**Lighter colour-sorting and screen-printing machine**

**Who needs it**
- Small lighter packers who sell printed, mixed-colour trays. They mix and print by hand today.
- We are a young company. The first three machines must run at pilot customers within six months of go-ahead. After that we build 30 a year.

**What it does**
- Takes flat disposable lighters in five colours, screen-prints one face and packs them in trays of fifty, ten of each colour.
- Artwork up to 50 x 12 mm, one ink, dry enough to pack at once.
- At least 4,000 lighters an hour.
- Holds at least 120 lighters of each colour.

**What it must fit**
- Lighter: 80 x 23 x 11 mm, 14 g, filled with gas. Its button works from 20 N.
- Feed tray: 138 x 155 x 42 mm, 3 mm floor. Ten rows of five lighters stand on their feet, 26 mm apart in the row and 15.5 mm from row to row. The floor has an 18 x 9 mm hole under each lighter.
- Packing tray: 120 x 155 x 25 mm, 3 mm floor, ten slots of 116 x 12 mm at 15.5 mm. Lighters stand in it, feet down.
- Supply: 230 V single phase, 1 kW; compressed air at 5 to 7 bar.

**Where it stands**
- Indoors, on ordinary workshop floors that are not quite level.
- At most 2.4 m long, 1.5 m deep and 1.7 m high.
- At most 400 kg. Two people roll it into place; it stands firm while it prints.

**Safety**
- The machine must never work a lighter's button, even in a jam.
- Mains gear is walled off from any place where stray lighters can collect.
- An emergency stop to ISO 13850 at each end.

---

**The row is the unit**

Four thousand lighters an hour is one every 0.9 s. Picking them singly would need a gripper that finds, lifts and places in that time. Both trays already hold rows of five, so I move whole rows and have 4.5 s for each. A row has one colour; ten rows, two from each magazine, fill a packing tray.

The feed tray makes the magazine simple. A lighter stands on a 3 mm floor in a 42 mm tray, so 41 mm of it sticks out. I stand the tray on edge and let its lowest row lie on a ledge by that free end. A comb of five 10 mm fingers goes through the floor holes and pushes the row onto a belt. When the comb withdraws, the stack drops until the next row lands, so no separate escapement is needed. The empty tray falls through a 142 x 46 mm slot into a crate. Three trays fit: 150 lighters.

The magazines are 160 mm wide over their cheeks and stand at 230 mm pitch, which leaves 70 mm between the cheeks for a hand and a sensor. That pitch is exactly 23 teeth of a T10 belt. The two belts are 2,760 and 3,450 mm long, 12 and 15 pitches, so the cleat groups come round without a gap.

**Two belts, and a lane to the front**

Finished trays should arrive where the operator stands, so rows travel forward through a lane: print, cure, tip, drop. With one belt the lane would start 197 mm further forward, and the table would hang 627 mm out of the cabinet instead of 430. I put a second belt behind the first, and a transfer comb sweeps rows across a small bridge.

One shaft drives both belts. Belts, pulleys and rows count as about 4 kg at belt speed; reaching 400 mm/s in 0.05 s takes 32 N, or 1.3 N·m at the 39.8 mm pitch radius. A 400 W servo with a 5:1 reducer gives 6 N·m, 18 at peak. At that peak the 14 mm shaft end sees 33 MPa, and the coupling is good for 25 N·m.

The belts stop twice per pitch, after 130 mm and after 100 mm. The cycle is then:
- row pusher forward, 125 mm at 120 mm/s: 1.04 s
- clamp: 0.1 s
- row pusher back: 1.04 s
- belt, 130 mm: 0.33 s
- transfer out and back, 200 mm each way at 400 mm/s: 1.0 s
- belt, 100 mm: 0.25 s

That is 3.76 s, or about 4,790 lighters an hour. Printing runs alongside.

The row pusher bears on the heads, where the buttons stand highest. Two 10 mm pistons at 1 bar give 16 N, below the 20 N limit even if one column takes it all. The lane should need about 5 N, which is to be tested. Its walls narrow from 131 to 117 mm and close the 26 mm spacing up to 23, so between two flat faces the squeegee crosses only 8 mm of rounded edges.

**Printing on five lighters at once**

A clamp presses the row against the left rail, which is the datum. Rail and jaw lie 0.2 mm below the printed faces, so the squeegee lands on one and runs off on the other. The blade is 70 mm wide. Its 25 mm cylinder works at 1.6 bar and gives 79 N, with 4 mm of stroke to spare, so air pressure sets the force and not the height.

The screen lifts 75 mm. The moving head weighs about 7.5 kg, or 74 N; a 20 mm cylinder with a through rod gives 264 mm² x 0.5 MPa = 132 N. Two 20 mm shafts guide it, to the right of the screen so that the lane stays open. The price is a lever: at the start of the stroke the squeegee is 183 mm from the lift rod, a couple of 14 N·m. Over the shafts' 170 mm free length this moves the blade by roughly 0.2 mm with the depth lever included. The screen gap is 2 mm. On the carriage, 79 N at 90 mm from the rail makes about 470 N across its 15 mm width, against 4.61 kN for each of two runners.

Solvent ink would need a long drying tunnel, and hot air is unwelcome beside gas-filled lighters. I use UV ink and an LED lamp whose 56 mm window covers the artwork's length while the row rests. UV-filtering acrylic closes the lamp space at front and rear, down to 2 mm above the lighters.

**Standing the row up**

The lighters lie flat and the slots want them upright, so a pocket takes the row and tips it through 90 degrees. The tipping cylinder gives 86 N on a lever of at least 32 mm at both ends of travel: 2.8 N·m, where pocket and row need about 0.3. A curved shell keeps the row in until it is over a funnel, which narrows to 116 x 12 mm and ends 2 mm above the tray. A lead-screw actuator moves the tray slot by slot, because ten stops are beyond a plain air cylinder. Empty trays wait in a leaning chute, where a small cylinder pins the second tray while a slide takes the lowest.

**What thirty a year allows**

No mould or die pays at this volume, and waiting for one would eat into the six months before the pilots. The frame is 40 x 40 x 2 S235 tube, sawn and welded. Bolted aluminium profile would also carry the load, but skins, hinge blocks and corner plates would all have to be screwed on. The long rail right under the magazines carries about 60 kg and, with its ends taken as free, sags about 0.8 mm over 1,142 mm. A sill takes a 1,000 N foot at mid-span at 82 MPa.

Skins and doors are laser-cut DC01, powder-coated. The deck and table tops, which hands and ink reach, are 304. Working plates and stands are 6061, laser-cut or milled. The magazine combs, the row comb and the bridge are acetal; the transfer comb is 304 and the lane bed phenolic laminate. Cylinders, linear guides, drives and controls are bought. Twelve stations stand on a round dowel and a diamond pin, so they return to place after service without tight hole spacing.

Mains gear sits behind a steel partition, reached from the rear by a screwed hatch; a second wall closes the crates off from the right half, where the main switch is. The servo motor, beside the rear belt, has a hood of 1.5 mm 304, and a sill closes the gap under its mount. The crates are in front, and gas can sink out through a 25 mm gap ahead of the floor, which the doors' lower edges narrow to 6.5 mm. Hoses and leads rise through grommets; those to the print head hang in a slack bow. Sealant fills the grommets in the partition, the decks and the table, the gaps where tubes pass the two walls, those round the hood, and the 0.5 mm slot along the table top's left edge, where it meets the step and the rear deck.

Assembly starts with the coated frame, then controls and table. The conveyors are built at the bench on their own deck and set in whole. Magazines, lane, print head, gantry and console follow. For service the deck over the pushers lifts off after two screws and its earth wire, and the motor comes away with its mount after four, once the coupling's clamp screw on the shaft is loose and the hood, which two screws and its sealant hold, is off. The sealant is cut for this, and renewed when the hood is back.

**Check against the brief**

The model that follows lacks the unlatching combs and tipping rod, the interlocked guard and the table brackets that are called for below, and any yielding that the drives of the belts and the indexer prove to need. All of these hold up its release.

- Ten of each colour per tray: met.
- 4,000 an hour: met by calculation. Even if a 2.5 s tray change were added in full, it gives about 4,490. Acceleration and settling times are to be tested.
- 120 lighters per colour: met, 150.
- Lighters and trays: met in layout. The 138 mm feed tray has 140 mm between the cheeks, and the 120 mm packing tray 120.8 mm between its bars. A row has only 1 mm to spare each way in its slot, so its fall is to be tested.
- Artwork 50 x 12 mm: met; the blade covers 70 mm and the face is flat for 15. Cure, and the lighters' warmth under the lamp, are to be tested.
- Size: met without the guard, about 2,140 x 1,335 x 1,515 mm over stops, air units and cord, with the plug lead loose behind. The guard may add at most 260, 165 and 185 mm, which its layout has yet to show.
- 400 kg: met on an estimate of 302 kg, or about 314 with full magazines, both without the guard and table brackets called for here; to be weighed with them. Any three castors carry 360 kg, so I would not let it grow to the limit.
- Rolling and standing firm: four castors, and four screw feet that lift them 2 mm clear and have 10 mm more thread for an uneven floor. Met in layout; steadiness, and the push that two people need, to be tested.
- 230 V, 1 kW: met; servo 400 W, lamp 150 W and 24 V supply 150 W leave room for losses. Cylinders without a regulator are figured at 5 bar.
- Never work a button: missed in a jam. A magazine comb's 60 N is 12 N per lighter when five share it, but one jammed lighter could take it all. The transfer's 30 N and the tipping pocket have the same fault. Each finger of the magazine and transfer combs must unlatch on its own below 20 N, and the tipping rod at a force to be worked out from where a lighter can jam. Whichever unlatches must also stop the machine, for its cylinder still runs to the end switch and the belts would then pull at the stuck lighter. The belts pull with about 150 N, 450 at peak, and the indexer pushes with 120 N, 160 at peak. Where either can press on a stuck lighter's head must be worked out before release, and the drive made to yield there below 20 N.
- Mains gear apart: met in layout. Without its hood the servo motor would sit in the open beside the rear belt; the hood leaves no gap over 1.5 mm, and a lighter is 11 mm thick. The sealant is to be tested with gas, since the two walls have 1 mm gaps round three tubes, the table top lies 0.5 mm off the step and the rear deck, and the grommets in the partition, the decks and the table are wider than their hoses and leads. The motor's heat under the hood is to be tested too.
- Emergency stops: met, one at each end, 660 and 1,110 mm up, where ISO 13850 advises at least 600. The right one is on the console's right side, 355 mm behind the table's front edge, and its contacts clear the touch panel by 10 mm. In the cabinet's end, under the table, it would sit at 560 mm and 630 mm behind that edge.
- First three in six months: nothing waits for tooling; delivery of bought drives is unconfirmed, and so is the time that the changes called for here will take.

Three more weak spots. The table area has no guard, so it needs a risk assessment before the pilots. An interlocked guard must enclose the moving parts there and the belts; its doors, switches and tray outlet have to be worked out. The ejector shares the clamp's regulator at 1 bar and pushes with 63 N, where 5 bar would give it 314 N. The assessment must also cover a hand that reaches in by the guard's tray outlet, where the indexer pushes with 120 N. With full magazines the castors' 360 kg leaves 46 kg for the guard and the table brackets; if they weigh more, the machine needs stronger castors. A 200 N lean on the table's front edge moves it about 1.5 mm if the front rail clamps the 10 mm plate fully, and a little over 4 mm if the rail only supports it. Brackets under the overhang, not in the model yet, must be sized and added before release. And the lamp's cooling air, set to 150 l/min, will take most of the machine's air; the total has to be worked out, and the pilot customers asked whether their compressors can give it.

design.py (build123d, millimetres) builds the pieces and their assembly, and ends with product, the parts list, where each made piece names the folder of its shop programs. Its other words: bodies: what moves as one, the first standing still; joins: how the copies of a body hold; joints: a tree, each at 0 in the pose drawn; loops: pins that close a linkage; couples: gears, screws, belts and cables; cables: drawn only; order: each copy with the way it comes from, and how far; show: about six seconds of the product at work; bends: pressed aside as the other moves; yearly: how many are made in a year; spec: the ratings, loads, sizes and flows of such a product; drives: what moves each axis; tools: tool points with their payload. Part 1 of 6:

FILE: design.py
"""Five-magazine lighter colour-sorting and screen-printing machine."""

import math
from functools import cache
from itertools import count
from typing import NamedTuple

from build123d import *


UP, DOWN, LEFT, RIGHT, FRONT, REAR = (0, 0, 1), (0, 0, -1), (-1, 0, 0), (1, 0, 0), (0, -1, 0), (0, 1, 0)
CORNER, STANDING, HANGING = Align.MIN, (Align.CENTER, Align.CENTER, Align.MIN), (Align.CENTER, Align.CENTER, Align.MAX)
SIDES = (-1, 1)


class Room(NamedTuple):
    """The box that a piece fills in the machine. The piece's origin is its lowest corner."""
    x0: float
    x1: float
    y0: float
    y1: float
    z0: float
    z1: float
    size = property(lambda r: (r.x1 - r.x0, r.y1 - r.y0, r.z1 - r.z0))
    at = property(lambda r: Pos(r.x0, r.y0, r.z0))
    x = property(lambda r: (r.x0 + r.x1) / 2)
    y = property(lambda r: (r.y0 + r.y1) / 2)
    z = property(lambda r: (r.z0 + r.z1) / 2)


class Seam(NamedTuple):
    """A set of like screws. grip: what they clamp; way: the side that the heads are on; sink: depth of their counterbore. On moving bodies they go in with threadlocker."""
    head: str
    d: int
    length: int
    grip: float
    way: tuple
    points: list
    sink: float = 0


SEAMS = []


def seam(*sizes, **more):
    SEAMS.append(Seam(*sizes, **more))
    return SEAMS[-1]


def facing(point, way, x_dir=None):
    return Location(Plane(origin=point, z_dir=way, x_dir=x_dir))


def spot(place, x=0, y=0, z=0):
    return tuple(round(v, 3) for v in (place * Pos(x, y, z)).position)


# ---------------------------------------------------------------- Standard sizes
PITCH = {3: 0.5, 4: 0.7, 5: 0.8, 6: 1, 8: 1.25, 16: 2}
CLEAR = {3: 3.4, 4: 4.5, 5: 5.5, 6: 6.6, 8: 9}
COUNTERBORE = {3: 6.5, 4: 8, 5: 10, 6: 11}
CAP_HEAD = {3: 5.5, 4: 7, 5: 8.5, 6: 10, 8: 13}  # ISO 4762
BUTTON_HEAD = {4: (7.6, 2.2), 5: (9.5, 2.75), 6: (10.5, 3.3)}  # ISO 7380
SUNK_HEAD = 2.24  # ISO 10642, times the thread
KEY = {3: 2.5, 4: 3, 5: 4, 6: 5, 8: 6}
PRESS = 0.03  # interference of pins and bushes
RIVET_HOLE, RIVET_HEAD, RIVET_L, RIVET_THREAD = 9, 10, 11.2, 6.5  # blind rivet nut M6, as set
CLINCH_HOLE, CLINCH_SHANK, CLINCH_BODY = 5.4, 0.9, (7.9, 2)  # self-clinching nut M4
STUD_D, STUD_L, STUD_FLANGE, TAG_T, SERRATED_T = 5, 12, (6.5, 1), 1, 0.6  # weld stud, ISO 13918 PT; serrated washer, DIN 6798 A
LIGHTER_L, LIGHTER_W, LIGHTER_T, LIGHTER_R = 80, 23, 11, 4
POCKET = 26  # lighter to lighter in feed trays and on the belts
ROW = [POCKET * k for k in range(-2, 3)]
ROW_W = len(ROW) * LIGHTER_W
TRAY_ROWS, TRAY_PITCH = 10, 15.5
TRAY_L = TRAY_ROWS * TRAY_PITCH
FEED_TRAY_W, FEED_TRAY_T, PACK_TRAY_W, PACK_TRAY_T, TRAY_FLOOR = 138, 42, 120, 25, 3

# ---------------------------------------------------------------- Bought cylinders and drives
TWIN = {10: (46, 17, 55, 6, 20), 16: (54, 21, 53, 8, 24), 20: (62, 25, 55, 10, 28)}  # bore: width, height, length less stroke, rod, rod spacing
TWIN_GAP, TWIN_PLATE, TWIN_HOLE, TWIN_SINK, TWIN_PORT, TWIN_TOP, TWIN_FACE = 3, 10, 20, 4.5, 10, 20, 8
TWIN_NOSE = TWIN_GAP + TWIN_PLATE
ROUND = {16: (17.3, 20, 12, 16, 17, 6, 22, 16), 20: (21.3, 27, 16, 22, 20, 8, 24, 20)}  # ISO 6432 bore: barrel, cap, cap length, nose, nose length, rod, shoulder to thread, thread
ROUND_PORT = {16: (5, 0.8), 20: (9.73, 0.907)}  # ISO 6432 bore: diameter and pitch of its ports, M5 and G1/8
RODLESS_L, RODLESS_W, RODLESS_H, RODLESS_CAP, RODLESS_SLIDER, RODLESS_HOLE, RODLESS_TAP = 310, 30, 24.5, 25, 60, 143, 20
RODLESS_STROKE = RODLESS_L - 2 * RODLESS_CAP - RODLESS_SLIDER
RODLESS_GRIP = RODLESS_H - 1 - TWIN_SINK
COMPACT_W, COMPACT_L, COMPACT_HOLES, COMPACT_PORT, YOKE_GAP, YOKE_T = 39.5, 64, 13, 6, 2, 8  # ISO 21287, bore 25
SENSOR_L, SENSOR_W, SENSOR_HOLES, SENSOR_EYE, SENSOR_PLUG = 34, 18, 12, 8, 14  # plug M8, IEC 61076-2-104
SMALL_FLOW, LARGE_FLOW = (5, 8.5, 14, 6, 21, (14, 0, 9)), (ROUND_PORT[20][0], 13, 20, 9, 29, (21, 0, 12))  # flow controls M5 and G1/8: thread, body and its top, needle and its top, where the hose leaves

# ---------------------------------------------------------------- Cabinet
LENGTH, SKIN, PLATE, THIN_PLATE = 2040, 1.5, 12, 10
DEPTH = 900
STEP_X, STEP_Y = 1225, 400
SKIRT_Z, HIGH_Z, TABLE_Z = 80, 750, 645
LOW_Z, BASE_Z = TABLE_Z - SKIN - THIN_PLATE, HIGH_Z + PLATE
TUBE, TUBE_WALL, TUBE_R = 40, 2, 4
SILL_Z, CORNER_T = 120, 10
XL, XS, XR, XT = SKIN, STEP_X - SKIN - TUBE, LENGTH - SKIN - TUBE, 1240  # left faces of the cross frames
YF, YM, YB, YR = 26.5, STEP_Y - TUBE, 500, DEPTH - SKIN - TUBE  # front faces of the long rails
FLOOR = Room(SKIN, LENGTH - SKIN, YF, DEPTH - SKIN, SILL_Z + TUBE, SILL_Z + TUBE + 1)
FRONT_SKIN = Room(0, LENGTH, 0, SKIN, SKIRT_Z, HIGH_Z)
LEFT_SKIN = Room(0, SKIN, SKIN, DEPTH - SKIN, SKIRT_Z, HIGH_Z)
RIGHT_SKIN = Room(LENGTH - SKIN, LENGTH, SKIN, DEPTH - SKIN, SKIRT_Z, LOW_Z)
REAR_SKIN = Room(0, LENGTH, DEPTH - SKIN, DEPTH, SILL_Z - CORNER_T, LOW_Z)
STEP_SKIN = Room(STEP_X - SKIN, STEP_X, SKIN, STEP_Y, LOW_Z, HIGH_Z)
RISER_SKIN = Room(0, STEP_X, STEP_Y, STEP_Y + SKIN, LOW_Z, HIGH_Z)
# Partition and divider wall the crates off from the electrics. Gas from a stray lighter leaves the crate bay by the gap in front of the floor
PARTITION, DIVIDER = Room(SKIN, STEP_X - SKIN, YB - SKIN, YB, FLOOR.z1, LOW_Z), Room(STEP_X - SKIN, STEP_X, SKIN, YB, FLOOR.z1, LOW_Z)
HATCH_T, HATCH_LAP, HATCH_EDGE = 1, 23, 10
HATCHES = [Room(x0, x1, DEPTH, DEPTH + HATCH_T, FLOOR.z1 + 2, 593) for x0, x1 in ((95, 1145), (1275, 1965))]  # to the electrics and the valves; they open only with a tool
HATCH_SCREWS = seam("button", 4, 8, HATCH_T, REAR, [(x, r.y1, z) for r in HATCHES for x in (r.x0 + HATCH_EDGE, r.x, r.x1 - HATCH_EDGE) for z in (r.z0 + HATCH_EDGE, r.z1 - HATCH_EDGE)])
HEADER = Room(XL + TUBE, XS, YF + TUBE_R, YF + TUBE_R + 3, 630, HIGH_Z - TUBE)  # door stop and latch keeper
DOOR_W, DOOR_D, DOOR_GAP, DOOR_PIVOT, DOOR_PIN, DOOR_PIN_L = 575, 20, 2.5, 11, 8, 30
DOORS = [Room(x, x + DOOR_W, 0, DOOR_D, 154, 677) for x in (60, 60 + DOOR_W + DOOR_GAP)]
DOOR_AXES = [DOORS[0].x0 + DOOR_PIVOT, DOORS[1].x1 - DOOR_PIVOT]
LATCH_W, LATCH_H, LATCH_CUT, LATCH_X, LATCH_Z, LATCH_STEM = 30, 80, (26, 76), 193, 603, -23
LATCHES = [Pos(door.x + s * LATCH_X, 0, LATCH_Z) for door in DOORS for s in SIDES]
CAM_Y, CAM_T = HEADER.y1 + 0.6, 3
CAM_SCREWS = seam("cap", 5, 12, CAM_T, REAR, [spot(p, 0, CAM_Y + CAM_T, LATCH_STEM) for p in LATCHES])
BLOCK_W, BLOCK_D, BLOCK_H, BLOCK_HOLE, WASHER_T = 25, YF - SKIN, 65, 10, 1.6  # weld-on blocks
PANEL = Room(1283, 1983, 0, SKIN, DOORS[0].z0, 555)
PANEL_SCREWS = seam("button", 6, 12, SKIN, FRONT, [(PANEL.x, 0, 177), (PANEL.x0 + 40, 0, PANEL.z1 - 10), (PANEL.x1 - 40, 0, PANEL.z1 - 10)])
CORNER_L, CORNER_W, CASTOR_X, CASTOR_Y, CASTOR_HOLES = 215, 90, 142, 25, (80, 60)  # for the castors' 100 x 85 top plates
CASTOR_H, CASTOR_D, CASTOR_RIM, CASTOR_TRAIL, CASTOR_PLATE = 108, 80, 54, 36, (100, 85, 3)
CASTOR_W, CASTOR_HUB, CASTOR_LEG, CASTOR_AXLE, CASTOR_RACE, CASTOR_HOLE = 30, 40, 2.5, 10, 64, 9
CORNERS = [(x + TUBE / 2, y + TUBE / 2, sx, sy) for x, sx in ((XL, 1), (XR, -1)) for y, sy in ((YF, 1), (YR, -1))]
CASTORS = [Pos(x + sx * CASTOR_X, y + sy * CASTOR_Y, SILL_Z - CORNER_T) * Rot(0, 0, 90 + 90 * sx) for x, y, sx, sy in CORNERS]
CASTOR_SCREWS = seam("cap", 8, 12, CASTOR_PLATE[2], DOWN, [spot(c, a * CASTOR_HOLES[0] / 2, b * CASTOR_HOLES[1] / 2, -CASTOR_PLATE[2]) for c in CASTORS for a in SIDES for b in SIDES])
FOOT_D, FOOT_PAD, FOOT_NECK, FOOT_TOP = 66, 6, 44, 130
FAN_AT, FAN_W, FAN_T, FAN_HOLES = (560, 400), 120, 25, 52.5  # y and z in the right end
FAN_SCREWS = seam("button", 4, 10, SKIN, RIGHT, [(LENGTH, FAN_AT[0] + a * FAN_HOLES, FAN_AT[1] + b * FAN_HOLES) for a in SIDES for b in SIDES])
MAINS_AT, ISOLATOR_AT = (LENGTH, 780, 220), (LENGTH, 780, 480)
PLUG_AT, PLUG_D, PLUG_L = (1700, 870), 38, 55  # CEE 7/7, on the floor under the rear edge
VENT_SLOT, VENT_PITCH, VENT_COUNT = (90, 6), 12, 8

# ---------------------------------------------------------------- Deck and table
SUBPLATE = Room(0, STEP_X, 0, STEP_Y + 5, HIGH_Z, BASE_Z)
REAR_DECK = Room(0, STEP_X, RISER_SKIN.y1, DEPTH, LOW_Z, LOW_Z + 8)
DECK, TABLE, EDGE_R = Room(-10, 1232, -15, 272, 758, 828), Room(STEP_X + 0.5, LENGTH + 3, -430, DEPTH, 621, TABLE_Z), 25
DECK_TOP, TABLE_TOP = DECK._replace(z0=DECK.z1 - SKIN), TABLE._replace(z0=TABLE_Z - SKIN)
TABLE_PLATE = Room(TABLE.x0 + 2, TABLE.x1 - 2, TABLE.y0 + 2, DEPTH, LOW_Z, LOW_Z + THIN_PLATE)
PLATE_CORNER_R = 2  # the plate's rear corners, which the skirt leaves open to the hand
GAP_X = (255, 485, 715, 945)  # between the magazines
SUBPLATE_SCREWS = seam("cap", 6, 25, PLATE, UP, [(x, y + TUBE / 2, BASE_Z) for x in GAP_X for y in (YF, YM)])
REAR_DECK_SCREWS = seam("cap", 6, 20, REAR_DECK.size[2], UP, [(x, y + TUBE / 2, REAR_DECK.z1) for x in GAP_X for y in (YB, YR)])
TABLE_SCREWS = seam("sunk", 6, 25, THIN_PLATE, UP, [(x, y + TUBE / 2, TABLE_PLATE.z1) for x in (1320, 1610, 1900) for y in (YF, YR)])
DECK_POST_D, DECK_POST_WALL, DECK_POSTS = 20, 2, [(x, y) for x in (70, *GAP_X, 1165) for y in (90, 240)]  # they stand on the subplate
DECK_BLOCKS = [Room(x, x + 30, 135, 165, BASE_Z, BASE_Z + 16) for x in (DECK.x0 + SKIN, DECK.x1 - SKIN - 30)]  # a screw at each end, and the deck lifts off
DECK_BLOCK_SCREWS = seam("cap", 5, 25, DECK_BLOCKS[0].size[2], UP, [(r.x + a * 7, r.y + b * 9, r.z1) for r, a in zip(DECK_BLOCKS, SIDES[::-1]) for b in SIDES])
DECK_SCREWS = [seam("button", 6, 12, SKIN, way, [(x, r.y, r.z)]) for r, x, way in zip(DECK_BLOCKS, DECK[:2], (LEFT, RIGHT))]
TABLE_T = TABLE_Z - LOW_Z
TABLE_WINDOWS = [(1630, 1990, -380, -285), (1630, 1990, -265, -170), (1740, 1960, 660, 830)]  # in the plate under the stainless top
SUBPLATE_WINDOWS = [(x - 78, x + 52, 108, 222) for x in GAP_X]


def from_below(*points):
    """Screws up through the table into what stands on it."""
    return seam("cap", 6, 25, TABLE_T, DOWN, [(x, y, LOW_Z) for x, y in points])


# ---------------------------------------------------------------- Magazines; rooms are those of the first
TRACK_Z = 800  # the level of the belts and the lane
LEDGE_Z, STEP_DOWN = TRACK_Z + 1, 0.5  # at each hand-over a row steps down, or climbs a ramp
MAG_X, MAG_PITCH, MAG_COUNT, MAG_IN = 140, 230, 5, 70
MAG_STEPS = [k * MAG_PITCH for k in range(MAG_COUNT)]
MAG_TRAYS = (2, 2, 3, 2, 2)
CHEEK, CHEEK_R = Room(MAG_X + MAG_IN, MAG_X + MAG_IN + 10, 283, 399, BASE_Z, 1337), 15
MAG_OUT = CHEEK.x1 - MAG_X
BACK_T, BACK_FLAP, BACK_LEAN, BACK_R = 2.5, 49, 15, 8
BACK = Room(MAG_X - 85, MAG_X + 85, CHEEK.y1, CHEEK.y1 + BACK_T, LEDGE_Z + LIGHTER_T + 2, 1467)
GUIDE, GUIDE_TAB, GUIDE_FLARE = Room(MAG_X + 48, CHEEK.x0, CHEEK.y0, 314.5, TRACK_Z + 15, 1315), 35, 20
TRAY_Y = GUIDE.y1 + 0.5
LEDGE = Room(MAG_X - MAG_IN, MAG_X + MAG_IN, TRAY_Y + FEED_TRAY_T + 1, 408, BASE_Z, LEDGE_Z)  # the tray stack hangs on its lowest row, which lies here
DROP_SLOT = (2 * MAG_IN + 2, FEED_TRAY_T + 4)  # empty trays fall through the subplate
PUSH_STROKE, COMB_T, FINGER_W = 100, 6, 10
RISER = Room(MAG_X - 27, MAG_X + 27, 41, 194, BASE_Z, BASE_Z + 20)
PUSHERS = [facing((MAG_X + dx, RISER.y1, RISER.z1), UP, REAR) for dx in MAG_STEPS]
PUSH_COMB, COMB_BACK = Room(MAG_X - 57, MAG_X + 57, RISER.y1 + 1, TRAY_Y - 5, RISER.z1 + TWIN[16][1], RISER.z1 + TWIN[16][1] + COMB_T), 15
MAG_SENSORS = [facing((CHEEK.x1 + dx, 358, 878), RIGHT, REAR) for dx in MAG_STEPS]
DECK_RIB = Room(DECK.x0 + SKIN, DECK.x1 - SKIN, DECK.y1 - SKIN, TRAY_Y - 5, PUSH_COMB.z1 + 3.5, DECK_TOP.z0)  # its tongues keep fingers from the combs
RIB_FLANGE, RIB_TONGUE = 10, 130
LEDGE_DOWELS = [(MAG_X + dx + s * 45, LEDGE.y) for dx in MAG_STEPS for s in SIDES]


def twin_holes(place, bore, stroke):
    return [spot(place, x, 0, TWIN[bore][1] - TWIN_SINK) for x in (-TWIN_HOLE, TWIN_HOLE - TWIN[bore][2] - stroke)]


def sensor_screws(places, way, length=25, under=0):
    return seam("cap", 3, length, SENSOR_W + under, way, [spot(p, s * SENSOR_HOLES, 0, SENSOR_W) for p in places for s in SIDES])


TWIN_GRIP = TWIN[16][1] - TWIN_SINK
PUSHER_SCREWS = seam("cap", 4, 45, TWIN_GRIP + RISER.size[2], UP, [p for c in PUSHERS for p in twin_holes(c, 16, PUSH_STROKE)])
COMB_SCREWS = seam("button", 4, 12, COMB_T, UP, [spot(c, TWIN_GAP + TWIN_PLATE / 2, s * TWIN_TOP, TWIN[16][1] + COMB_T) for c in PUSHERS for s in SIDES])
LEDGE_SCREWS = seam("cap", 6, 40, 30, UP, [(MAG_X + dx + s * POCKET, LEDGE.y, BASE_Z + 30) for dx in MAG_STEPS for s in SIDES], sink=LEDGE.size[2] - 30)
CHEEK_SCREWS = [seam("cap", 6, 20, CHEEK.size[0], (s, 0, 0), [(MAG_X + dx + s * MAG_OUT, y, LEDGE.z) for dx in MAG_STEPS for y in (368, 390)]) for s in SIDES]
GUIDE_SCREWS = [seam("button", 4, 10, SKIN, (-s, 0, 0), [(MAG_X + dx + s * (MAG_IN - SKIN), 296, z) for dx in MAG_STEPS for z in (840, 1037, 1234)]) for s in SIDES]
BACK_SCREWS = seam("button", 4, 10, BACK_T, REAR, [(MAG_X + dx + s * (CHEEK.x - MAG_X), BACK.y1, z) for dx in MAG_STEPS for s in SIDES for z in (860, 1080, 1300)])
MAG_SENSOR_SCREWS = sensor_screws(MAG_SENSORS, RIGHT)

# ---------------------------------------------------------------- Conveyors: T10 belts on 25-tooth pulleys
TOOTH, TEETH, BELT_W, BELT_BACK, TOOTH_H, CLEAT = 10, 25, 58.5, 1, 2.5, (2, 8)
NOSE_L, NOSE_W = 8, 0.4  # cleats and ribs are pointed, to find the gaps in a row
PITCH_R = TOOTH * TEETH / (2 * math.pi)
AXLE_Z, DRIVE_X = 759.2, 50
FEED_Y, PRINT_Y, FEED_END, PRINT_END = 451.5, 648.5, 1305, 1650  # belt centres, and their idlers
SIDE_T, SIDE_IN, SIDE_Z, LEG_W, LEG_X = 10, 30, 705, 50, (200, 650, 1100, 1400)  # the beds between the sides are flat bar 60 x 12
SIDE_NOSE, SHIM_T = 45, 0.5
SIDE_WINDOWS = [(x, x + 340, 730, 765) for x in (255, 705)]
TAKE_UP, AXLE_D, AXLE_L, IDLER_BEARING, DRIVE_BEARING = 15, 12, 88, (12, 17.1, 28, 8), (17, 21.2, 30, 7)  # bearings 6001 and 6903: bore, inner ring, outside, width
SEAT_FIT = 0.02  # the outer rings are this tight
BELTS = ((FEED_Y, FEED_END), (PRINT_Y, PRINT_END))
FEED_FRONT, FEED_REAR, PRINT_FRONT, PRINT_REAR = [Room(DRIVE_X - SIDE_NOSE, end + 40, y0, y0 + SIDE_T, REAR_DECK.z1, TRACK_Z - 0.5) for y, end in BELTS for y0 in (y - SIDE_IN - SIDE_T, y + SIDE_IN)]
FEED_BED, PRINT_BED = [Room(DRIVE_X + 45, end - 45, y - SIDE_IN, y + SIDE_IN, TRACK_Z - 4.7 - PLATE, TRACK_Z - 4.7) for y, end in BELTS]
TRANSFER_X = 1190
HALF_INDEX = (TRANSFER_X - MAG_X) % MAG_PITCH  # the belts stop twice a pitch: here for the transfer, then for the magazines and the lane
BRIDGE, BRIDGE_T, BRIDGE_LANE = Room(TRANSFER_X - 68, TRANSFER_X + 68, FEED_REAR.y0, PRINT_FRONT.y1, TRACK_Z - 6.5, TRACK_Z + 4.5), 6, 24
BRIDGE_RAMP = Room(BRIDGE.x0, BRIDGE.x1, FEED_REAR.y1 + 2, FEED_REAR.y1 + 12, BRIDGE.z0 + BRIDGE_T, TRACK_Z + STEP_DOWN)
FEED_FENCE = Room(LEDGE.x0, BRIDGE.x0 - 4, FEED_REAR.y1, FEED_REAR.y1 + SKIN, 780, 812)  # it stops the rows across the whole width of every magazine
PRINT_FENCE = Room(DRIVE_X + SIDE_NOSE + 2, 1445, PRINT_REAR.y1, PRINT_REAR.y1 + SKIN, 780, 826)
BED_X = (255, 715, 945, TRANSFER_X, 1420)
FEED_FRONT_SCREWS = seam("cap", 5, 20, SIDE_T, FRONT, [(x, FEED_FRONT.y0, FEED_BED.z) for x in BED_X[:4]])
FEED_REAR_SCREWS = seam("cap", 5, 20, SIDE_T + SKIN, REAR, [(x, FEED_FENCE.y1, FEED_BED.z) for x in BED_X[:3]])
PRINT_FRONT_SCREWS = seam("cap", 5, 20, SIDE_T, FRONT, [(x, PRINT_FRONT.y0, PRINT_BED.z) for x in BED_X[:3] + BED_X[4:]])
PRINT_REAR_SCREWS = seam("cap", 5, 20, SIDE_T + SKIN, REAR, [(x, PRINT_FENCE.y1, PRINT_BED.z) for x in BED_X])
SIDE_PLATES = (FEED_FRONT, FEED_REAR, PRINT_FRONT, PRINT_REAR)
TAKE_UP_SCREWS = seam("cap", 5, 45, 34, RIGHT, [(side.x1, side.y, AXLE_Z) for side in SIDE_PLATES])
LEG_SCREWS = seam("cap", 5, 20, REAR_DECK.size[2], DOWN, [(x, side.y, LOW_Z) for side in SIDE_PLATES for x in LEG_X[:3]])
END_LEG_SCREWS = seam("cap", 5, 25, TABLE_T, DOWN, [(LEG_X[3], side.y, LOW_Z) for side in SIDE_PLATES[2:]])
BRIDGE_SCREWS = seam("sunk", 4, 16, BRIDGE_T, UP, [(TRANSFER_X + dx, side.y, BRIDGE.z0 + BRIDGE_T) for side in (FEED_REAR, PRINT_FRONT) for dx in (ROW[0], ROW[-1])])
SHAFT_D, SHAFT_END_D, KEY_W, KEY_L, KEY_SEAT, KEY_FIT = 20, 14, 6, 40, 3.5, 0.02  # key DIN 6885 in a P9 seat
SHAFT_Y, SHAFT_BODY = FEED_FRONT.y1 - DRIVE_BEARING[3], PRINT_REAR.y0 - FEED_FRONT.y1
MOUNT, MOUNT_BORE, MOUNT_SINK = Room(DRIVE_X - SIDE_NOSE, DRIVE_X + SIDE_NOSE, PRINT_REAR.y1, PRINT_REAR.y1 + 50, AXLE_Z - 35, AXLE_Z + 35), 36, 6
REDUCER_PILOT, REDUCER_HOLES, REDUCER_SHAFT_L = 50, 24.75, 21  # 60 mm reducer flange
REDUCER_SCREWS = seam("cap", 5, 55, MOUNT.size[1] - MOUNT_SINK, FRONT, [(DRIVE_X + a * REDUCER_HOLES, MOUNT.y0 + MOUNT_SINK, AXLE_Z + b * REDUCER_HOLES) for a in SIDES for b in SIDES], sink=MOUNT_SINK)
MOUNT_SCREWS = seam("cap", 5, 55, MOUNT.size[1] - 4, REAR, [(DRIVE_X + a * 36.5, MOUNT.y1 - 4, AXLE_Z + b * 16) for a in SIDES for b in SIDES], sink=4)  # beside the motor, so that it comes off alone
COUPLING_D, COUPLING_L, COUPLING_HUB, SPIDER_HOLE = 30, 35, 11, 10.5  # jaw coupling size 14: both shafts end with their hubs
COUPLING_Y = MOUNT.y1 - REDUCER_SHAFT_L + COUPLING_HUB
SHAFT_END_L = COUPLING_Y - COUPLING_L + COUPLING_HUB - PRINT_REAR.y0 - DRIVE_BEARING[3]
COUPLING_SCREWS = seam("cap", 4, 12, 4.5, UP, [(DRIVE_X + 10.5, COUPLING_Y - y, AXLE_Z + 4) for y in (COUPLING_HUB / 2, COUPLING_L - COUPLING_HUB / 2)])
PULLEY_SCREWS = seam("set", 5, 20, 0, DOWN, [(DRIVE_X, y, AXLE_Z - SHAFT_D / 2 - 20) for y, end in BELTS])
HOME_SENSOR = facing((815, PRINT_REAR.y1, 716), REAR, LEFT)  # sees the cleats of the return run
HOME_SENSOR_SCREWS = sensor_screws([HOME_SENSOR], REAR)
PORTAL, PORTAL_BEAM, PORTAL_LEGS = Room(1063.5, 1075.5, 409, 750, REAR_DECK.z1, 860), 828, ((550, 595), (705, 750))
TRANSFER = facing((PORTAL.x1, PORTAL.y0 + RODLESS_L / 2, PORTAL_BEAM + 15), RIGHT, REAR)
SWEEP, SWEEP_T, SWEEP_BAR, SWEEP_FINGER = Room(PORTAL.x1 + RODLESS_H, TRANSFER_X + 58, 404, 494, TRACK_Z + 2, 854), 3, (814, 838), 8  # the transfer comb
GUSSET = Room(SWEEP.x0 + SWEEP_T, SWEEP.x1 - 2, SWEEP.y0 + SWEEP_T, SWEEP.y1 - 4, PORTAL_BEAM + 4, PORTAL_BEAM + 4 + SWEEP_T)
GUARD, GUARD_T, GUARD_BEVEL = Room(DRIVE_X - 55, 88, FEED_FRONT.y0, PRINT_REAR.y1, REAR_DECK.z1, 816), 2, 34  # over the drive pulleys and their shaft
GUARD_SCREWS = seam("cap", 5, 10, GUARD_T, UP, [(72, y, GUARD.z0 + GUARD_T) for y in (552, 596)])  # between the belts, clear of the rail under the deck
# The hood walls the motor and its leads off from stray lighters. Its mouth drops over the motor, and the sill closes what stays open below the mount
MOTOR_HOOD, HOOD_FLANGE, HOOD_MOUTH = Room(2, 164, MOUNT.y1 + 1.5, DEPTH + 2, REAR_DECK.z1, 810), 16, 31
MOTOR_SILL = Room(DRIVE_X - 38, DRIVE_X + 38, MOTOR_HOOD.y0 - 18.5, MOTOR_HOOD.y0 - 0.5, REAR_DECK.z1, MOUNT.z0 - 1)
HOOD_SCREWS = seam("button", 4, 8, SKIN, UP, [(MOTOR_HOOD.x1 - 8, y, MOTOR_HOOD.z0 + SKIN) for y in (770, 870)])
SILL_SCREWS = seam("button", 4, 8, SKIN, UP, [(DRIVE_X + s * 25, MOTOR_SILL.y0 + 7, MOTOR_SILL.z0 + SKIN) for s in SIDES])
PORTAL_SCREWS = seam("cap", 6, 20, REAR_DECK.size[2], DOWN, [(PORTAL.x, sum(leg) / 2, LOW_Z) for leg in PORTAL_LEGS])
TRANSFER_SCREWS = seam("cap", 4, 30, RODLESS_GRIP, RIGHT, [spot(TRANSFER, s * RODLESS_HOLE, 0, RODLESS_GRIP) for s in SIDES])
SWEEP_SCREWS = seam("button", 4, 8, SWEEP_T, RIGHT, [spot(TRANSFER, s * RODLESS_TAP - RODLESS_STROKE / 2, 0, RODLESS_H + SWEEP_T) for s in SIDES])
TRUNKING = Room(1232, 1440, 505, 550, TABLE_Z, 700)
TRUNKING_SCREWS = seam("button", 4, 12, 2 + SKIN, UP, [(x, TRUNKING.y, TABLE_Z + 2) for x in (1300, 1410)])

# ---------------------------------------------------------------- Lane
LANE_X, LANE_W, LANE_MOUTH, LANE_TAPER = MAG_X + 6 * MAG_PITCH, ROW_W + 2, 131, 77
PRINT_Z = TRACK_Z + LIGHTER_T
LAND_Z = PRINT_Z - 0.2  # the top of the rails and the jaw: the squeegee comes down on the left rail, and runs off on to the jaw
BED = Room(LANE_X - 72, LANE_X + 72, 89, PRINT_FRONT.y0, TRACK_Z - 12, LAND_Z)
BED_RAMP = Room(BED.x0, BED.x1, BED.y1 - 12, BED.y1, TRACK_Z - 1.5, TRACK_Z)
ROW_STROKE, CLAMP_STROKE, CLAMP_SPARE, JAW_PAD_T = 125, 10, 1.5, 4  # spare: the stroke that is left when the pad meets the row
ROW_BORE, ROW_FINGER = 10, 20  # the fingers stay on the same part of each head while the lane closes the row up
ROW_COMB = Room(LANE_X - 57, LANE_X + 57, PRINT_REAR.y1 + 1, PRINT_REAR.y1 + 1 + COMB_T, TRACK_Z + 2, TRACK_Z + 30)
ROW_STAND = Room(LANE_X - 10, LANE_X + 10, ROW_COMB.y1 + TWIN_NOSE, 887, TABLE_Z, TRACK_Z + 13)
ROW_PUSHER = facing((LANE_X, ROW_STAND.y0, ROW_STAND.z1), UP, FRONT)
ROW_FEET = [ROW_COMB.y0 - ROW_STROKE - k * LIGHTER_L for k in range(1, 8)]  # the rows in the lane stand end to end
SCREEN_Y = ROW_FEET[1] + LIGHTER_L / 2
TRESTLES, TRESTLE_GATE = [Room(BED.x0, BED.x1, y, y + PLATE, TABLE_Z, BED.z0) for y in (222, 520)], (60, 55)
HOLD_DOWN = Room(LANE_X - 88, LANE_X + 88, 125, 190, BED.z1, TRACK_Z + 26)
# Inside the hold-down a spring finger presses each column with 1.3 N, and stops the rows within 1 mm of the comb
BRAKE, BRAKE_T, BRAKE_ROOT, BRAKE_FINGER, BRAKE_FREE = Room(LANE_X - 49, LANE_X + 49, HOLD_DOWN.y0 + 6, HOLD_DOWN.y1 - 2, PRINT_Z - 0.3, PRINT_Z + 8), 0.5, 18, 6, 3
JAW, JAW_RELIEF = Room(LANE_X - LANE_W / 2 + ROW_W + CLAMP_STROKE - CLAMP_SPARE + JAW_PAD_T, 1665, SCREEN_Y - 38, SCREEN_Y + 38, TRACK_Z + 1, LAND_Z), 0.5
JAW_PAD = Room(JAW.x0 - JAW_PAD_T, JAW.x0, JAW.y0 + 3, JAW.y1 - 3, JAW.z0, JAW.z0 + 9)
CLAMP_STAND = Room(1617, 1680, SCREEN_Y - 10, SCREEN_Y + 10, TABLE_Z, JAW.z0 - TWIN[16][1])
CLAMP = facing((CLAMP_STAND.x0, SCREEN_Y, CLAMP_STAND.z1), UP, LEFT)
LAMP_Y, LAMP_WINDOW = ROW_FEET[3] + LIGHTER_L / 2, (130, 56)  # over the middle of a resting row
LAMP = Room(LANE_X - 95, LANE_X + 95, LAMP_Y - 35, LAMP_Y + 35, 880, 938)
LAMP_POSTS = [Room(x, x + PLATE, LAMP.y0, LAMP.y1, TABLE_Z, 940) for x in (LAMP.x0 - PLATE, LAMP.x1)]
SHIELD_T = 3  # clear acrylic of the UV-filtering grade; shields, posts and the bed's ears box the lamp's light in
SHIELDS = [Room(LAMP_POSTS[0].x0, LAMP_POSTS[1].x1, y, y + SHIELD_T, PRINT_Z + 2, LAMP.z0 + 15) for y in (LAMP.y0 - SHIELD_T, LAMP.y1)]
LAMP_GLAND, LAMP_NIPPLE = (1508, LAMP.y, LAMP.z1), (1574, LAMP.y, LAMP.z1)
LANE_SENSOR = facing((LAMP_POSTS[0].x0, LAMP.y, TRACK_Z + 10), LEFT, UP)
TRESTLE_SCREWS = from_below(*[(LANE_X + s * 52, t.y) for t in TRESTLES for s in SIDES])
BED_SCREWS = seam("sunk", 5, 25, TRACK_Z - BED.z0, UP, [(LANE_X + s * LIGHTER_W, t.y, TRACK_Z) for t in TRESTLES for s in SIDES])
HOLD_DOWN_SCREWS = seam("cap", 5, 20, 10, UP, [(LANE_X + s * 65.5, HOLD_DOWN.y, BED.z1 + 10) for s in SIDES], sink=6)
BRAKE_SCREWS = seam("button", 4, 6, BRAKE_T, DOWN, [(LANE_X + s * 35, BRAKE.y1 - 7, BRAKE.z1 - BRAKE_T) for s in SIDES])
ROW_STAND_SCREWS = from_below((LANE_X, 740), (LANE_X, 835))
ROW_PUSHER_SCREWS = seam("cap", 4, 20, TWIN[ROW_BORE][1] - TWIN_SINK, UP, twin_holes(ROW_PUSHER, ROW_BORE, ROW_STROKE))
ROW_COMB_SCREWS = seam("sunk", 4, 12, COMB_T, FRONT, [spot(ROW_PUSHER, TWIN_NOSE + COMB_T, s * TWIN_FACE, TWIN[ROW_BORE][1] / 2) for s in SIDES])
CLAMP_STAND_SCREWS = from_below(*[(CLAMP_STAND.x + s * 20, SCREEN_Y) for s in SIDES])
CLAMP_SCREWS = seam("cap", 4, 25, TWIN_GRIP, UP, twin_holes(CLAMP, 16, CLAMP_STROKE))
JAW_SCREWS = seam("sunk", 4, 16, JAW.size[2], UP, [spot(CLAMP, TWIN_GAP + TWIN_PLATE / 2, s * TWIN_TOP, JAW.z1 - CLAMP_STAND.z1) for s in SIDES])
LAMP_POST_SCREWS = from_below(*[(post.x, post.y + s * 18) for post in LAMP_POSTS for s in SIDES])
LAMP_SCREWS = [seam("cap", 5, 20, PLATE, (s, 0, 0), [(LANE_X + s * (LAMP.size[0] / 2 + PLATE), LAMP.y + dy, LAMP.z) for dy in (-18, 18)]) for s in SIDES]
SHIELD_SCREWS = [seam("button", 4, 10, SHIELD_T, (0, s, 0), [(post.x, r.y + s * SHIELD_T / 2, 850) for post in LAMP_POSTS]) for r, s in zip(SHIELDS, SIDES)]
LANE_SENSOR_SCREWS = sensor_screws([LANE_SENSOR], LEFT)

# ---------------------------------------------------------------- Print head
LIFT_STROKE, PRINT_STROKE, BLADE_STROKE, SCREEN_GAP, MESH_T = 75, 200, 25, 2, 0.2
SCREEN, SCREEN_BAR_W = Room(1370, 1710, SCREEN_Y - 90, SCREEN_Y + 90, PRINT_Z + SCREEN_GAP, PRINT_Z + SCREEN_GAP + 20), 20
SCREEN_BAR = Room(1430, 1700, SCREEN.y1 - 22, SCREEN.y1, SCREEN.z1, SCREEN.z1 + 15)
BEAM = Room(1425, 1750, SCREEN.y1, SCREEN.y1 + PLATE, SCREEN.z1, 1018)
BEAM_LOW, BEAM_STEP, BEAM_TOP, BEAM_LEGS, BEAM_TABS, BEAM_TAB_W = 900, 983, 998, (1460, 1680), (1532, 1705), 40
TOP_BAR = Room(1508, 1880, BEAM.y1, BEAM.y1 + 36, BEAM_TOP, BEAM.z1)
LIFT_X, LIFT_Y, LIFT_BODY, LIFT_TAIL = 1631, TOP_BAR.y, 127, 85
COLUMN_X, COLUMN_D, COLUMN_Z = (1794, 1862), 20, 650
BUSH_W, BUSH_L, BUSH_H, BUSH_AXIS, BUSH_HOLES, BUSH_Z = 54, 96, 41, 21, (20, 35), 780
UPRIGHT = Room(1762, 1894, LIFT_Y + BUSH_AXIS, LIFT_Y + BUSH_AXIS + 20, TABLE_Z, 835)
LIFT_POST = Room(LIFT_X - 20, LIFT_X + 20, LIFT_Y - 10, LIFT_Y + 10, TABLE_Z, 988)
LIFT = facing((LIFT_X, LIFT_Y, TOP_BAR.z1), DOWN, FRONT)
RAIL_Z, RAIL_X, RAIL_L, RAIL_PITCH, RAIL_H, RAIL_GRIP, RUNNER_L, RUNNER_HOLES = 940, 1570, 290, 40, 16, 5.5, 42, (10, 12.5)  # miniature rail 15
CARRIAGE = Room(1428, 1508, BEAM.y0 - RAIL_H - 16, BEAM.y0 - RAIL_H, 918, 974)
RUNNER_X = [CARRIAGE.x + s * (RUNNER_L + 0.5) / 2 for s in SIDES]  # two runners share the squeegee's moments
HEAD_PLATE = Room(CARRIAGE.x0, CARRIAGE.x1, SCREEN_Y - 23, CARRIAGE.y1, CARRIAGE.z1, CARRIAGE.z1 + PLATE)
NOSE_PLATE, STROKE_BODY = Room(1728, 1738, CARRIAGE.y - 20, BEAM.y0, RAIL_Z - 22, RAIL_Z + 22), 263
STROKE = facing((NOSE_PLATE.x1, CARRIAGE.y, RAIL_Z), LEFT, UP)
BLADES = [facing((CARRIAGE.x + s * 20, SCREEN_Y, HEAD_PLATE.z0), DOWN, LEFT) for s in SIDES]
YOKE_Z, BLADE_L = HEAD_PLATE.z0 - COMPACT_L - YOKE_GAP - YOKE_T, 70
SQUEEGEE_SPARE = 4  # the stroke that is left when the edge meets the lighters: for bending and wear, so that the regulator sets the force
SQUEEGEE_FREE = 14  # so short a strip buckles at 175 N, twice the print force
SQUEEGEE_Z = PRINT_Z - SQUEEGEE_SPARE + BLADE_STROKE
HOLDER, HOLDER_FLANGE, HOLDER_RIB = Room(CARRIAGE.x0 + 1, CARRIAGE.x - 1, SCREEN_Y - BLADE_L / 2, SCREEN_Y + BLADE_L / 2, SQUEEGEE_Z + SQUEEGEE_FREE, YOKE_Z), 6, 17
RUBBER = Room(HOLDER.x - 3.5, HOLDER.x + 3.5, HOLDER.y0, HOLDER.y1, SQUEEGEE_Z, SQUEEGEE_Z + 35)  # 35 x 7 squeegee strip
FLOOD_BRACKET, BRACKET_T = Room(CARRIAGE.x + 4, CARRIAGE.x1 - 1, HOLDER.y0, HOLDER.y1, 864, YOKE_Z), 3
FLOOD_T, FLOOD_GAP, FLOOD_SLOT = 1.5, 0.3, 12  # set in its slots to skim the mesh
FLOOD = Room(FLOOD_BRACKET.x0 - FLOOD_T, FLOOD_BRACKET.x0, HOLDER.y0, HOLDER.y1, SCREEN.z0 + FLOOD_GAP + BLADE_STROKE, 885)
KNOB_X, KNOB_SLOT = (1500, 1640), (29, 9)  # room to register the screen
UPRIGHT_SCREWS = from_below(*[(UPRIGHT.x + dx, UPRIGHT.y) for dx in (-50, 0, 50)])
BUSH_SCREWS = seam("cap", 6, 30, UPRIGHT.size[1], REAR, [(x + a * BUSH_HOLES[0], UPRIGHT.y1, BUSH_Z + b * BUSH_HOLES[1]) for x in COLUMN_X for a in SIDES for b in SIDES])
LIFT_POST_SCREWS = from_below(*[(LIFT_X + s * 12, LIFT_Y) for s in SIDES])
COLUMN_SCREWS = seam("set", 6, 8, 0, FRONT, [(x, LIFT_Y - COLUMN_D / 2 - 8, TOP_BAR.z) for x in COLUMN_X])
BEAM_SCREWS = seam("cap", 6, 25, PLATE, FRONT, [(x + s * 10, BEAM.y0, TOP_BAR.z) for x in BEAM_TABS for s in SIDES])
SCREEN_BAR_SCREWS = seam("cap", 5, 20, PLATE, REAR, [(x + s * 10, BEAM.y1, SCREEN_BAR.z) for x in BEAM_LEGS for s in SIDES])
KNOBS = seam("knob", 6, 30, SCREEN_BAR.size[2], UP, [(x, SCREEN.y1 - SCREEN_BAR_W / 2, SCREEN_BAR.z1) for x in KNOB_X])
RAIL_SCREWS = seam("cap", 3, 12, RAIL_GRIP, FRONT, [(RAIL_X + k * RAIL_PITCH, BEAM.y0 - RAIL_GRIP, RAIL_Z) for k in range(-3, 4)])
CARRIAGE_SCREWS = seam("cap", 3, 16, 12.5, FRONT, [(x + a * RUNNER_HOLES[0], CARRIAGE.y1 - 12.5, RAIL_Z + b * RUNNER_HOLES[1]) for x in RUNNER_X for a in SIDES for b in SIDES], sink=3.5)
HEAD_PLATE_SCREWS = seam("cap", 5, 20, PLATE, UP, [(CARRIAGE.x + s * 28, CARRIAGE.y, HEAD_PLATE.z1) for s in SIDES])
NOSE_PLATE_SCREWS = seam("cap", 5, 20, PLATE, REAR, [(NOSE_PLATE.x, BEAM.y1, RAIL_Z + s * 16) for s in SIDES])
BLADE_SCREWS = seam("cap", 5, 20, PLATE, UP, [spot(b, s * COMPACT_HOLES, s * COMPACT_HOLES, -PLATE) for b in BLADES for s in SIDES])
HOLDER_SCREWS = seam("cap", 4, 12, HOLDER_FLANGE, DOWN, [(HOLDER.x + s * COMPACT_HOLES, SCREEN_Y, YOKE_Z - HOLDER_FLANGE) for s in SIDES])
RUBBER_SCREWS = seam("button", 4, 16, 12, LEFT, [(HOLDER.x - HOLDER_RIB / 2, SCREEN_Y + s * 22, HOLDER.z0 + 9) for s in SIDES])
BRACKET_SCREWS = seam("button", 4, 10, BRACKET_T, DOWN, [(CARRIAGE.x + 20, SCREEN_Y + s * COMPACT_HOLES, YOKE_Z - BRACKET_T) for s in SIDES])
FLOOD_SCREWS = seam("button", 4, 6, FLOOD_T, LEFT, [(FLOOD.x0, SCREEN_Y + s * 22, FLOOD.z1 - FLOOD_SLOT) for s in SIDES])

# ---------------------------------------------------------------- Gantry and tipping pocket; the pocket's rooms are those when it lies level
GANTRY_IN, GANTRY_T = 90, 20
GANTRY_LEFT, GANTRY_RIGHT = [Room(x, x + GANTRY_T, -80, 74, TABLE_Z, 975) for x in (LANE_X - GANTRY_IN - GANTRY_T, LANE_X + GANTRY_IN)]
GANTRY_POST_Y, GANTRY_EAR, SPARE_HOLE_Z = 0, (728, 818), 925
GANTRY_TOP, GANTRY_NOSE = Room(GANTRY_LEFT.x0, GANTRY_RIGHT.x1, -145, GANTRY_POST_Y, GANTRY_LEFT.z1, GANTRY_LEFT.z1 + 20), 1470
CROSS_PLATE = Room(GANTRY_LEFT.x1, GANTRY_RIGHT.x0, -26, -14, 912, 952)  # it stands behind the tip cylinder's swing
GANTRY_FOOT = Room(GANTRY_RIGHT.x1, 1672, -85, -20, TABLE_Z, TABLE_Z + 17)
TIP_Y, TIP_BUSH = ROW_FEET[6] + 47, (10, 16, 20, 22, 3)  # bush: bore, outside, length, flange, flange thickness
TIPPED = Pos(0, TIP_Y, TRACK_Z) * Rot(90, 0, 0) * Pos(0, -TIP_Y, -TRACK_Z)
POCKET_GAP = 10  # to the waiting row, which clears the pocket's swing by 8
POCKET_BASE = Room(LANE_X - 73.2, LANE_X + 73.2, ROW_FEET[6], ROW_FEET[5] - POCKET_GAP, TRACK_Z - 10, TRACK_Z + 12.5)
TRUNNION, TRUNNION_EAR = (10, 30, 8, 13), (10, 20)  # ISO 7379: shoulder, its length, thread, its length
POCKET_LID, CRANK_W = POCKET_BASE._replace(y1=TIP_Y + 58, z0=POCKET_BASE.z1, z1=POCKET_BASE.z1 + PLATE), 14
POCKET_FLARE = (2, 12)  # of its mouth
CRANK_PIN = (POCKET_LID.x0, TIP_Y + 50, POCKET_LID.z)
TIP_STROKE, TIP_BODY, TIP_EYE, TIP_SLANT, TIP_REACH, ROD_EYE_L = 75, 127, 8, 32, 191, 30  # reach: pin to pin, rod in
TIP_X = CRANK_PIN[0] - 5.3
TIP_WAY = (0, math.cos(math.radians(TIP_SLANT)), -math.sin(math.radians(TIP_SLANT)))
TIP_PIN = facing(spot(TIPPED, TIP_X, *CRANK_PIN[1:]), TIP_WAY, RIGHT)
TIP_PIVOT, TIPPER = spot(TIP_PIN, z=-TIP_REACH), TIP_PIN * Pos(0, 0, TIP_BODY + TIP_EYE - TIP_REACH) * Rot(0, 0, 90)
LUG = Room(TIP_X + 13.9, TIP_X + 25.9, -143, -114, 940, GANTRY_TOP.z0)
# The drop guide's rear wall carries on from the pocket's floor, and its funnel narrows to the size of the tray's slot and runs down to the tray
TRAY_SLOT, FUNNEL_MOUTH, FUNNEL_L, DROP_LEG, DROP_GATE = (ROW_W + 1, LIGHTER_T + 1), LANE_W + 4, 25, 66, (114, 688)
SLOT_Y = TIP_Y + STEP_DOWN + 0.2 - TRAY_SLOT[1] / 2
DROP_GUIDE = Room(GANTRY_LEFT.x1, GANTRY_RIGHT.x0, SLOT_Y - TRAY_SLOT[1] / 2, SLOT_Y + 22, TABLE_Z + PACK_TRAY_T + 2, 750)
SHELL_R, SHELL_ARC, SHELL_T = 55, 65, 2  # curved about the pocket's axis, it keeps the row in until it stands over the slot
SHELL = Room(POCKET_BASE.x0, POCKET_BASE.x1, TIP_Y - SHELL_R - SHELL_T, DROP_GUIDE.y0, TABLE_Z + TRAY_FLOOR + LIGHTER_L + 2, 836)
DROP_BAR = Room(DROP_GUIDE.x0 + 2, DROP_GUIDE.x1 - 2, SHELL.y1 - SHELL_T - PLATE, SHELL.y1 - SHELL_T, SHELL.z0, SHELL.z0 + PLATE)
SHELL_SCREWS = seam("cap", 4, 20, 7.5 + SHELL_T, FRONT, [(LANE_X + s * 67, DROP_BAR.y1 - 7.5, DROP_BAR.z) for s in SIDES], sink=4.5)
GANTRY_SCREWS = from_below(*[(side.x, y) for side in (GANTRY_LEFT, GANTRY_RIGHT) for y in (-65, -18)])
GANTRY_TOP_SCREWS = seam("cap", 6, 25, 13, UP, [(side.x, y, GANTRY_TOP.z0 + 13) for side in (GANTRY_LEFT, GANTRY_RIGHT) for y in (-65, -15)], sink=7)
LUG_SCREWS = seam("cap", 5, 25, 14, UP, [(LUG.x, LUG.y + s * 8, GANTRY_TOP.z0 + 14) for s in SIDES], sink=6)
CROSS_SCREWS = [seam("cap", 5, 25, 14, (s, 0, 0), [(LANE_X + s * (GANTRY_IN + 14), CROSS_PLATE.y, CROSS_PLATE.z + dz) for dz in (-11, 11)], sink=6) for s in SIDES]
DROP_SCREWS = [seam("cap", 4, 25, 15, (s, 0, 0), [(LANE_X + s * (GANTRY_IN + 15), DROP_GUIDE.y + dy, DROP_GUIDE.z1 - 11) for dy in (-8, 8)], sink=5) for s in SIDES]
LID_SCREWS = seam("sunk", 4, 20, PLATE, FRONT, [spot(TIPPED, LANE_X + s * 66, y, POCKET_LID.z1) for s in SIDES for y in (POCKET_BASE.y0 + 10, POCKET_BASE.y1 - 10)])
GANTRY_FOOT_SCREWS = seam("cap", 6, 30, GANTRY_FOOT.size[2] + SKIN, UP, [(GANTRY_FOOT.x + a * 10, GANTRY_FOOT.y + b * 22, GANTRY_FOOT.z1) for a in SIDES for b in SIDES])
FOOT_TIE_SCREWS = seam("cap", 6, 30, GANTRY_T, LEFT, [(GANTRY_RIGHT.x0, -42, GANTRY_FOOT.z)])

# ---------------------------------------------------------------- Dowels: pressed into the table plate, and a slip fit in what stands on it
DOWEL_D, DOWEL_L, DOWEL_FIT = 5, 20, 0.02
DOWELS = [*[(LANE_X + s * 40, t.y) for t in TRESTLES for s in SIDES], *[(LANE_X, y) for y in (760, 815)], *[(CLAMP_STAND.x + s * 8, SCREEN_Y) for s in SIDES],
          *[(post.x, post.y) for post in LAMP_POSTS], *[(UPRIGHT.x + s * 25, UPRIGHT.y) for s in SIDES], *[(side.x, -53) for side in (GANTRY_LEFT, GANTRY_RIGHT)]]
# The second pin of each pair is a diamond pin. Its lands lie across the line to the round one, so the holes' distance may be 0.12 off either way
DIAMOND_D, DIAMOND_LAND, DIAMOND_FLANK, DIAMOND_HEAD, DIAMOND_SHANK, DIAMOND_LEAD = 4.97, 1, 30, 7, 10, 0.5
PIN_PAIRS = [(first, second, plate) for points, plate in ((DOWELS, TABLE_PLATE), (LEDGE_DOWELS, SUBPLATE)) for first, second in zip(points[::2], points[1::2])]

# ---------------------------------------------------------------- Trays: chute, feeder, indexer, ejector
INDEX_STROKE, EJECT_STROKE, PAD_T = 175, 150, 10
INDEX_BODY = Room(LANE_X - 22, LANE_X + 22, 233, 483, TABLE_Z, TABLE_Z + 42)
INDEX_PAD = Room(LANE_X - 55, LANE_X + 55, INDEX_BODY.y0 - TWIN_NOSE - PAD_T - INDEX_STROKE, INDEX_BODY.y0 - TWIN_NOSE - INDEX_STROKE, TABLE_Z + 1, TABLE_Z + 41)
LANE_IN, BAR, BAR_LEAD = PACK_TRAY_W / 2 + 0.4, 20, (2, 12)

LEFT_BAR, RIGHT_BAR = Room(LANE_X - LANE_IN - BAR, LANE_X - LANE_IN, -272, 197, TABLE_Z, TABLE_Z + BAR), Room(LANE_X + LANE_IN, LANE_X + LANE_IN + BAR, -190, 35, TABLE_Z, TABLE_Z + BAR)
TRAY_FENCE = Room(RIGHT_BAR.x0 + 0.6, RIGHT_BAR.x1 + 2.6, -105, 30, RIGHT_BAR.z1, 715)
EJECTOR = facing((1433, -311, TABLE_Z), UP, RIGHT)
EJECT_PAD = Room(1433 + TWIN_NOSE, 1433 + TWIN_NOSE + PAD_T, -343, -279, TABLE_Z + 1, TABLE_Z + 27)
STOP, STOP_T, STOP_SLOT = Room(1450, 1582, -393, -367, TABLE_Z, TABLE_Z + 28), 2, 10
STOP_SENSOR = facing((1432, -362, TABLE_Z), UP, REAR)
CHUTE_LEAN, CHUTE_W, CHUTE_D, CHUTE_FLANGE, BAND_AT, BAND_W = 18.5, 124, TRAY_L + 2, 46, 315, 25
CHUTE_START, CHUTE_ENDS = 21, (419, 461)  # along the chute; a tray that still leans passes under the left wall
CHUTE_Y = INDEX_PAD.y0 + 6 + TRAY_L / 2  # a new tray enters 6 behind the last one, and 14 ahead of the pad
CHUTE = Pos(1711.5, CHUTE_Y, TABLE_Z + PACK_TRAY_T + 2) * Rot(0, CHUTE_LEAN, 0)  # the lowest tray lands 3 clear of the slide
CHUTE_FOOT, CHUTE_FOOT_T, FOOT_TOP_AT = Room(1651, 1775, CHUTE_Y - CHUTE_D / 2 - SKIN - 30, CHUTE_Y - CHUTE_D / 2 - SKIN, TABLE_Z, 765), 3, 55
FOOT_HOLES = [(1672 + 14 * k, 696, 6.5) for k in range(4)]
CHUTE_SENSOR = facing((CHUTE_FOOT.x, 2 * CHUTE_Y - CHUTE_FOOT.y1 + CHUTE_FOOT_T, 683), REAR, DOWN)
# The hold cylinder pins the second tray to the chute's rear, and so carries the stack while the lowest tray is pushed out
HOLD_RISER = Room(CHUTE_FOOT.x - 27, CHUTE_FOOT.x + 27, -47, 5, TABLE_Z, TABLE_Z + 18)
HOLD = facing((HOLD_RISER.x, CHUTE_FOOT.y1 - CHUTE_FOOT_T - 1 - CLAMP_STROKE - TWIN_NOSE, HOLD_RISER.z1), UP, REAR)
HOLD_FACE = CHUTE_Y + CHUTE_D / 2 - TRAY_L - CLAMP_STROKE + CLAMP_SPARE
HOLD_PAD = Room(1732, 1756, HOLD_FACE - JAW_PAD_T, HOLD_FACE, HOLD_RISER.z1 + TWIN[16][1], HOLD_RISER.z1 + TWIN[16][1] + COMB_T)
HOLD_FINGER = HOLD_PAD._replace(x0=HOLD_RISER.x0, y0=spot(HOLD, TWIN_GAP - 1)[1], y1=HOLD_PAD.y0)
FEEDER = facing((1870, 280, TABLE_Z), UP, LEFT)
SLIDE = Room(LANE_X + PACK_TRAY_W / 2 + RODLESS_STROKE, 2025, 85, 165, TABLE_Z + 0.2, TABLE_Z + RODLESS_H)
SLIDE_NOSE_Z = TABLE_Z + 20  # it passes under the second tray, even if that leans
LINK, LINK_W = Room(1940, SLIDE.x1, SLIDE.y0, 295, SLIDE.z1, SLIDE.z1 + 4), 30
COVER, COVER_FLANGE = Room(1805, 2031, 60, 412, TABLE_Z, TABLE_Z + 35), 18
INDEXER_SCREWS = seam("cap", 5, 20, TABLE_T, DOWN, [(LANE_X, y, LOW_Z) for y in (INDEX_BODY.y0 + 30, INDEX_BODY.y1 - 30)])
INDEX_PAD_SCREWS = seam("sunk", 4, 16, PAD_T, FRONT, [(LANE_X + s * TWIN_FACE, INDEX_PAD.y0, INDEX_BODY.z) for s in SIDES])
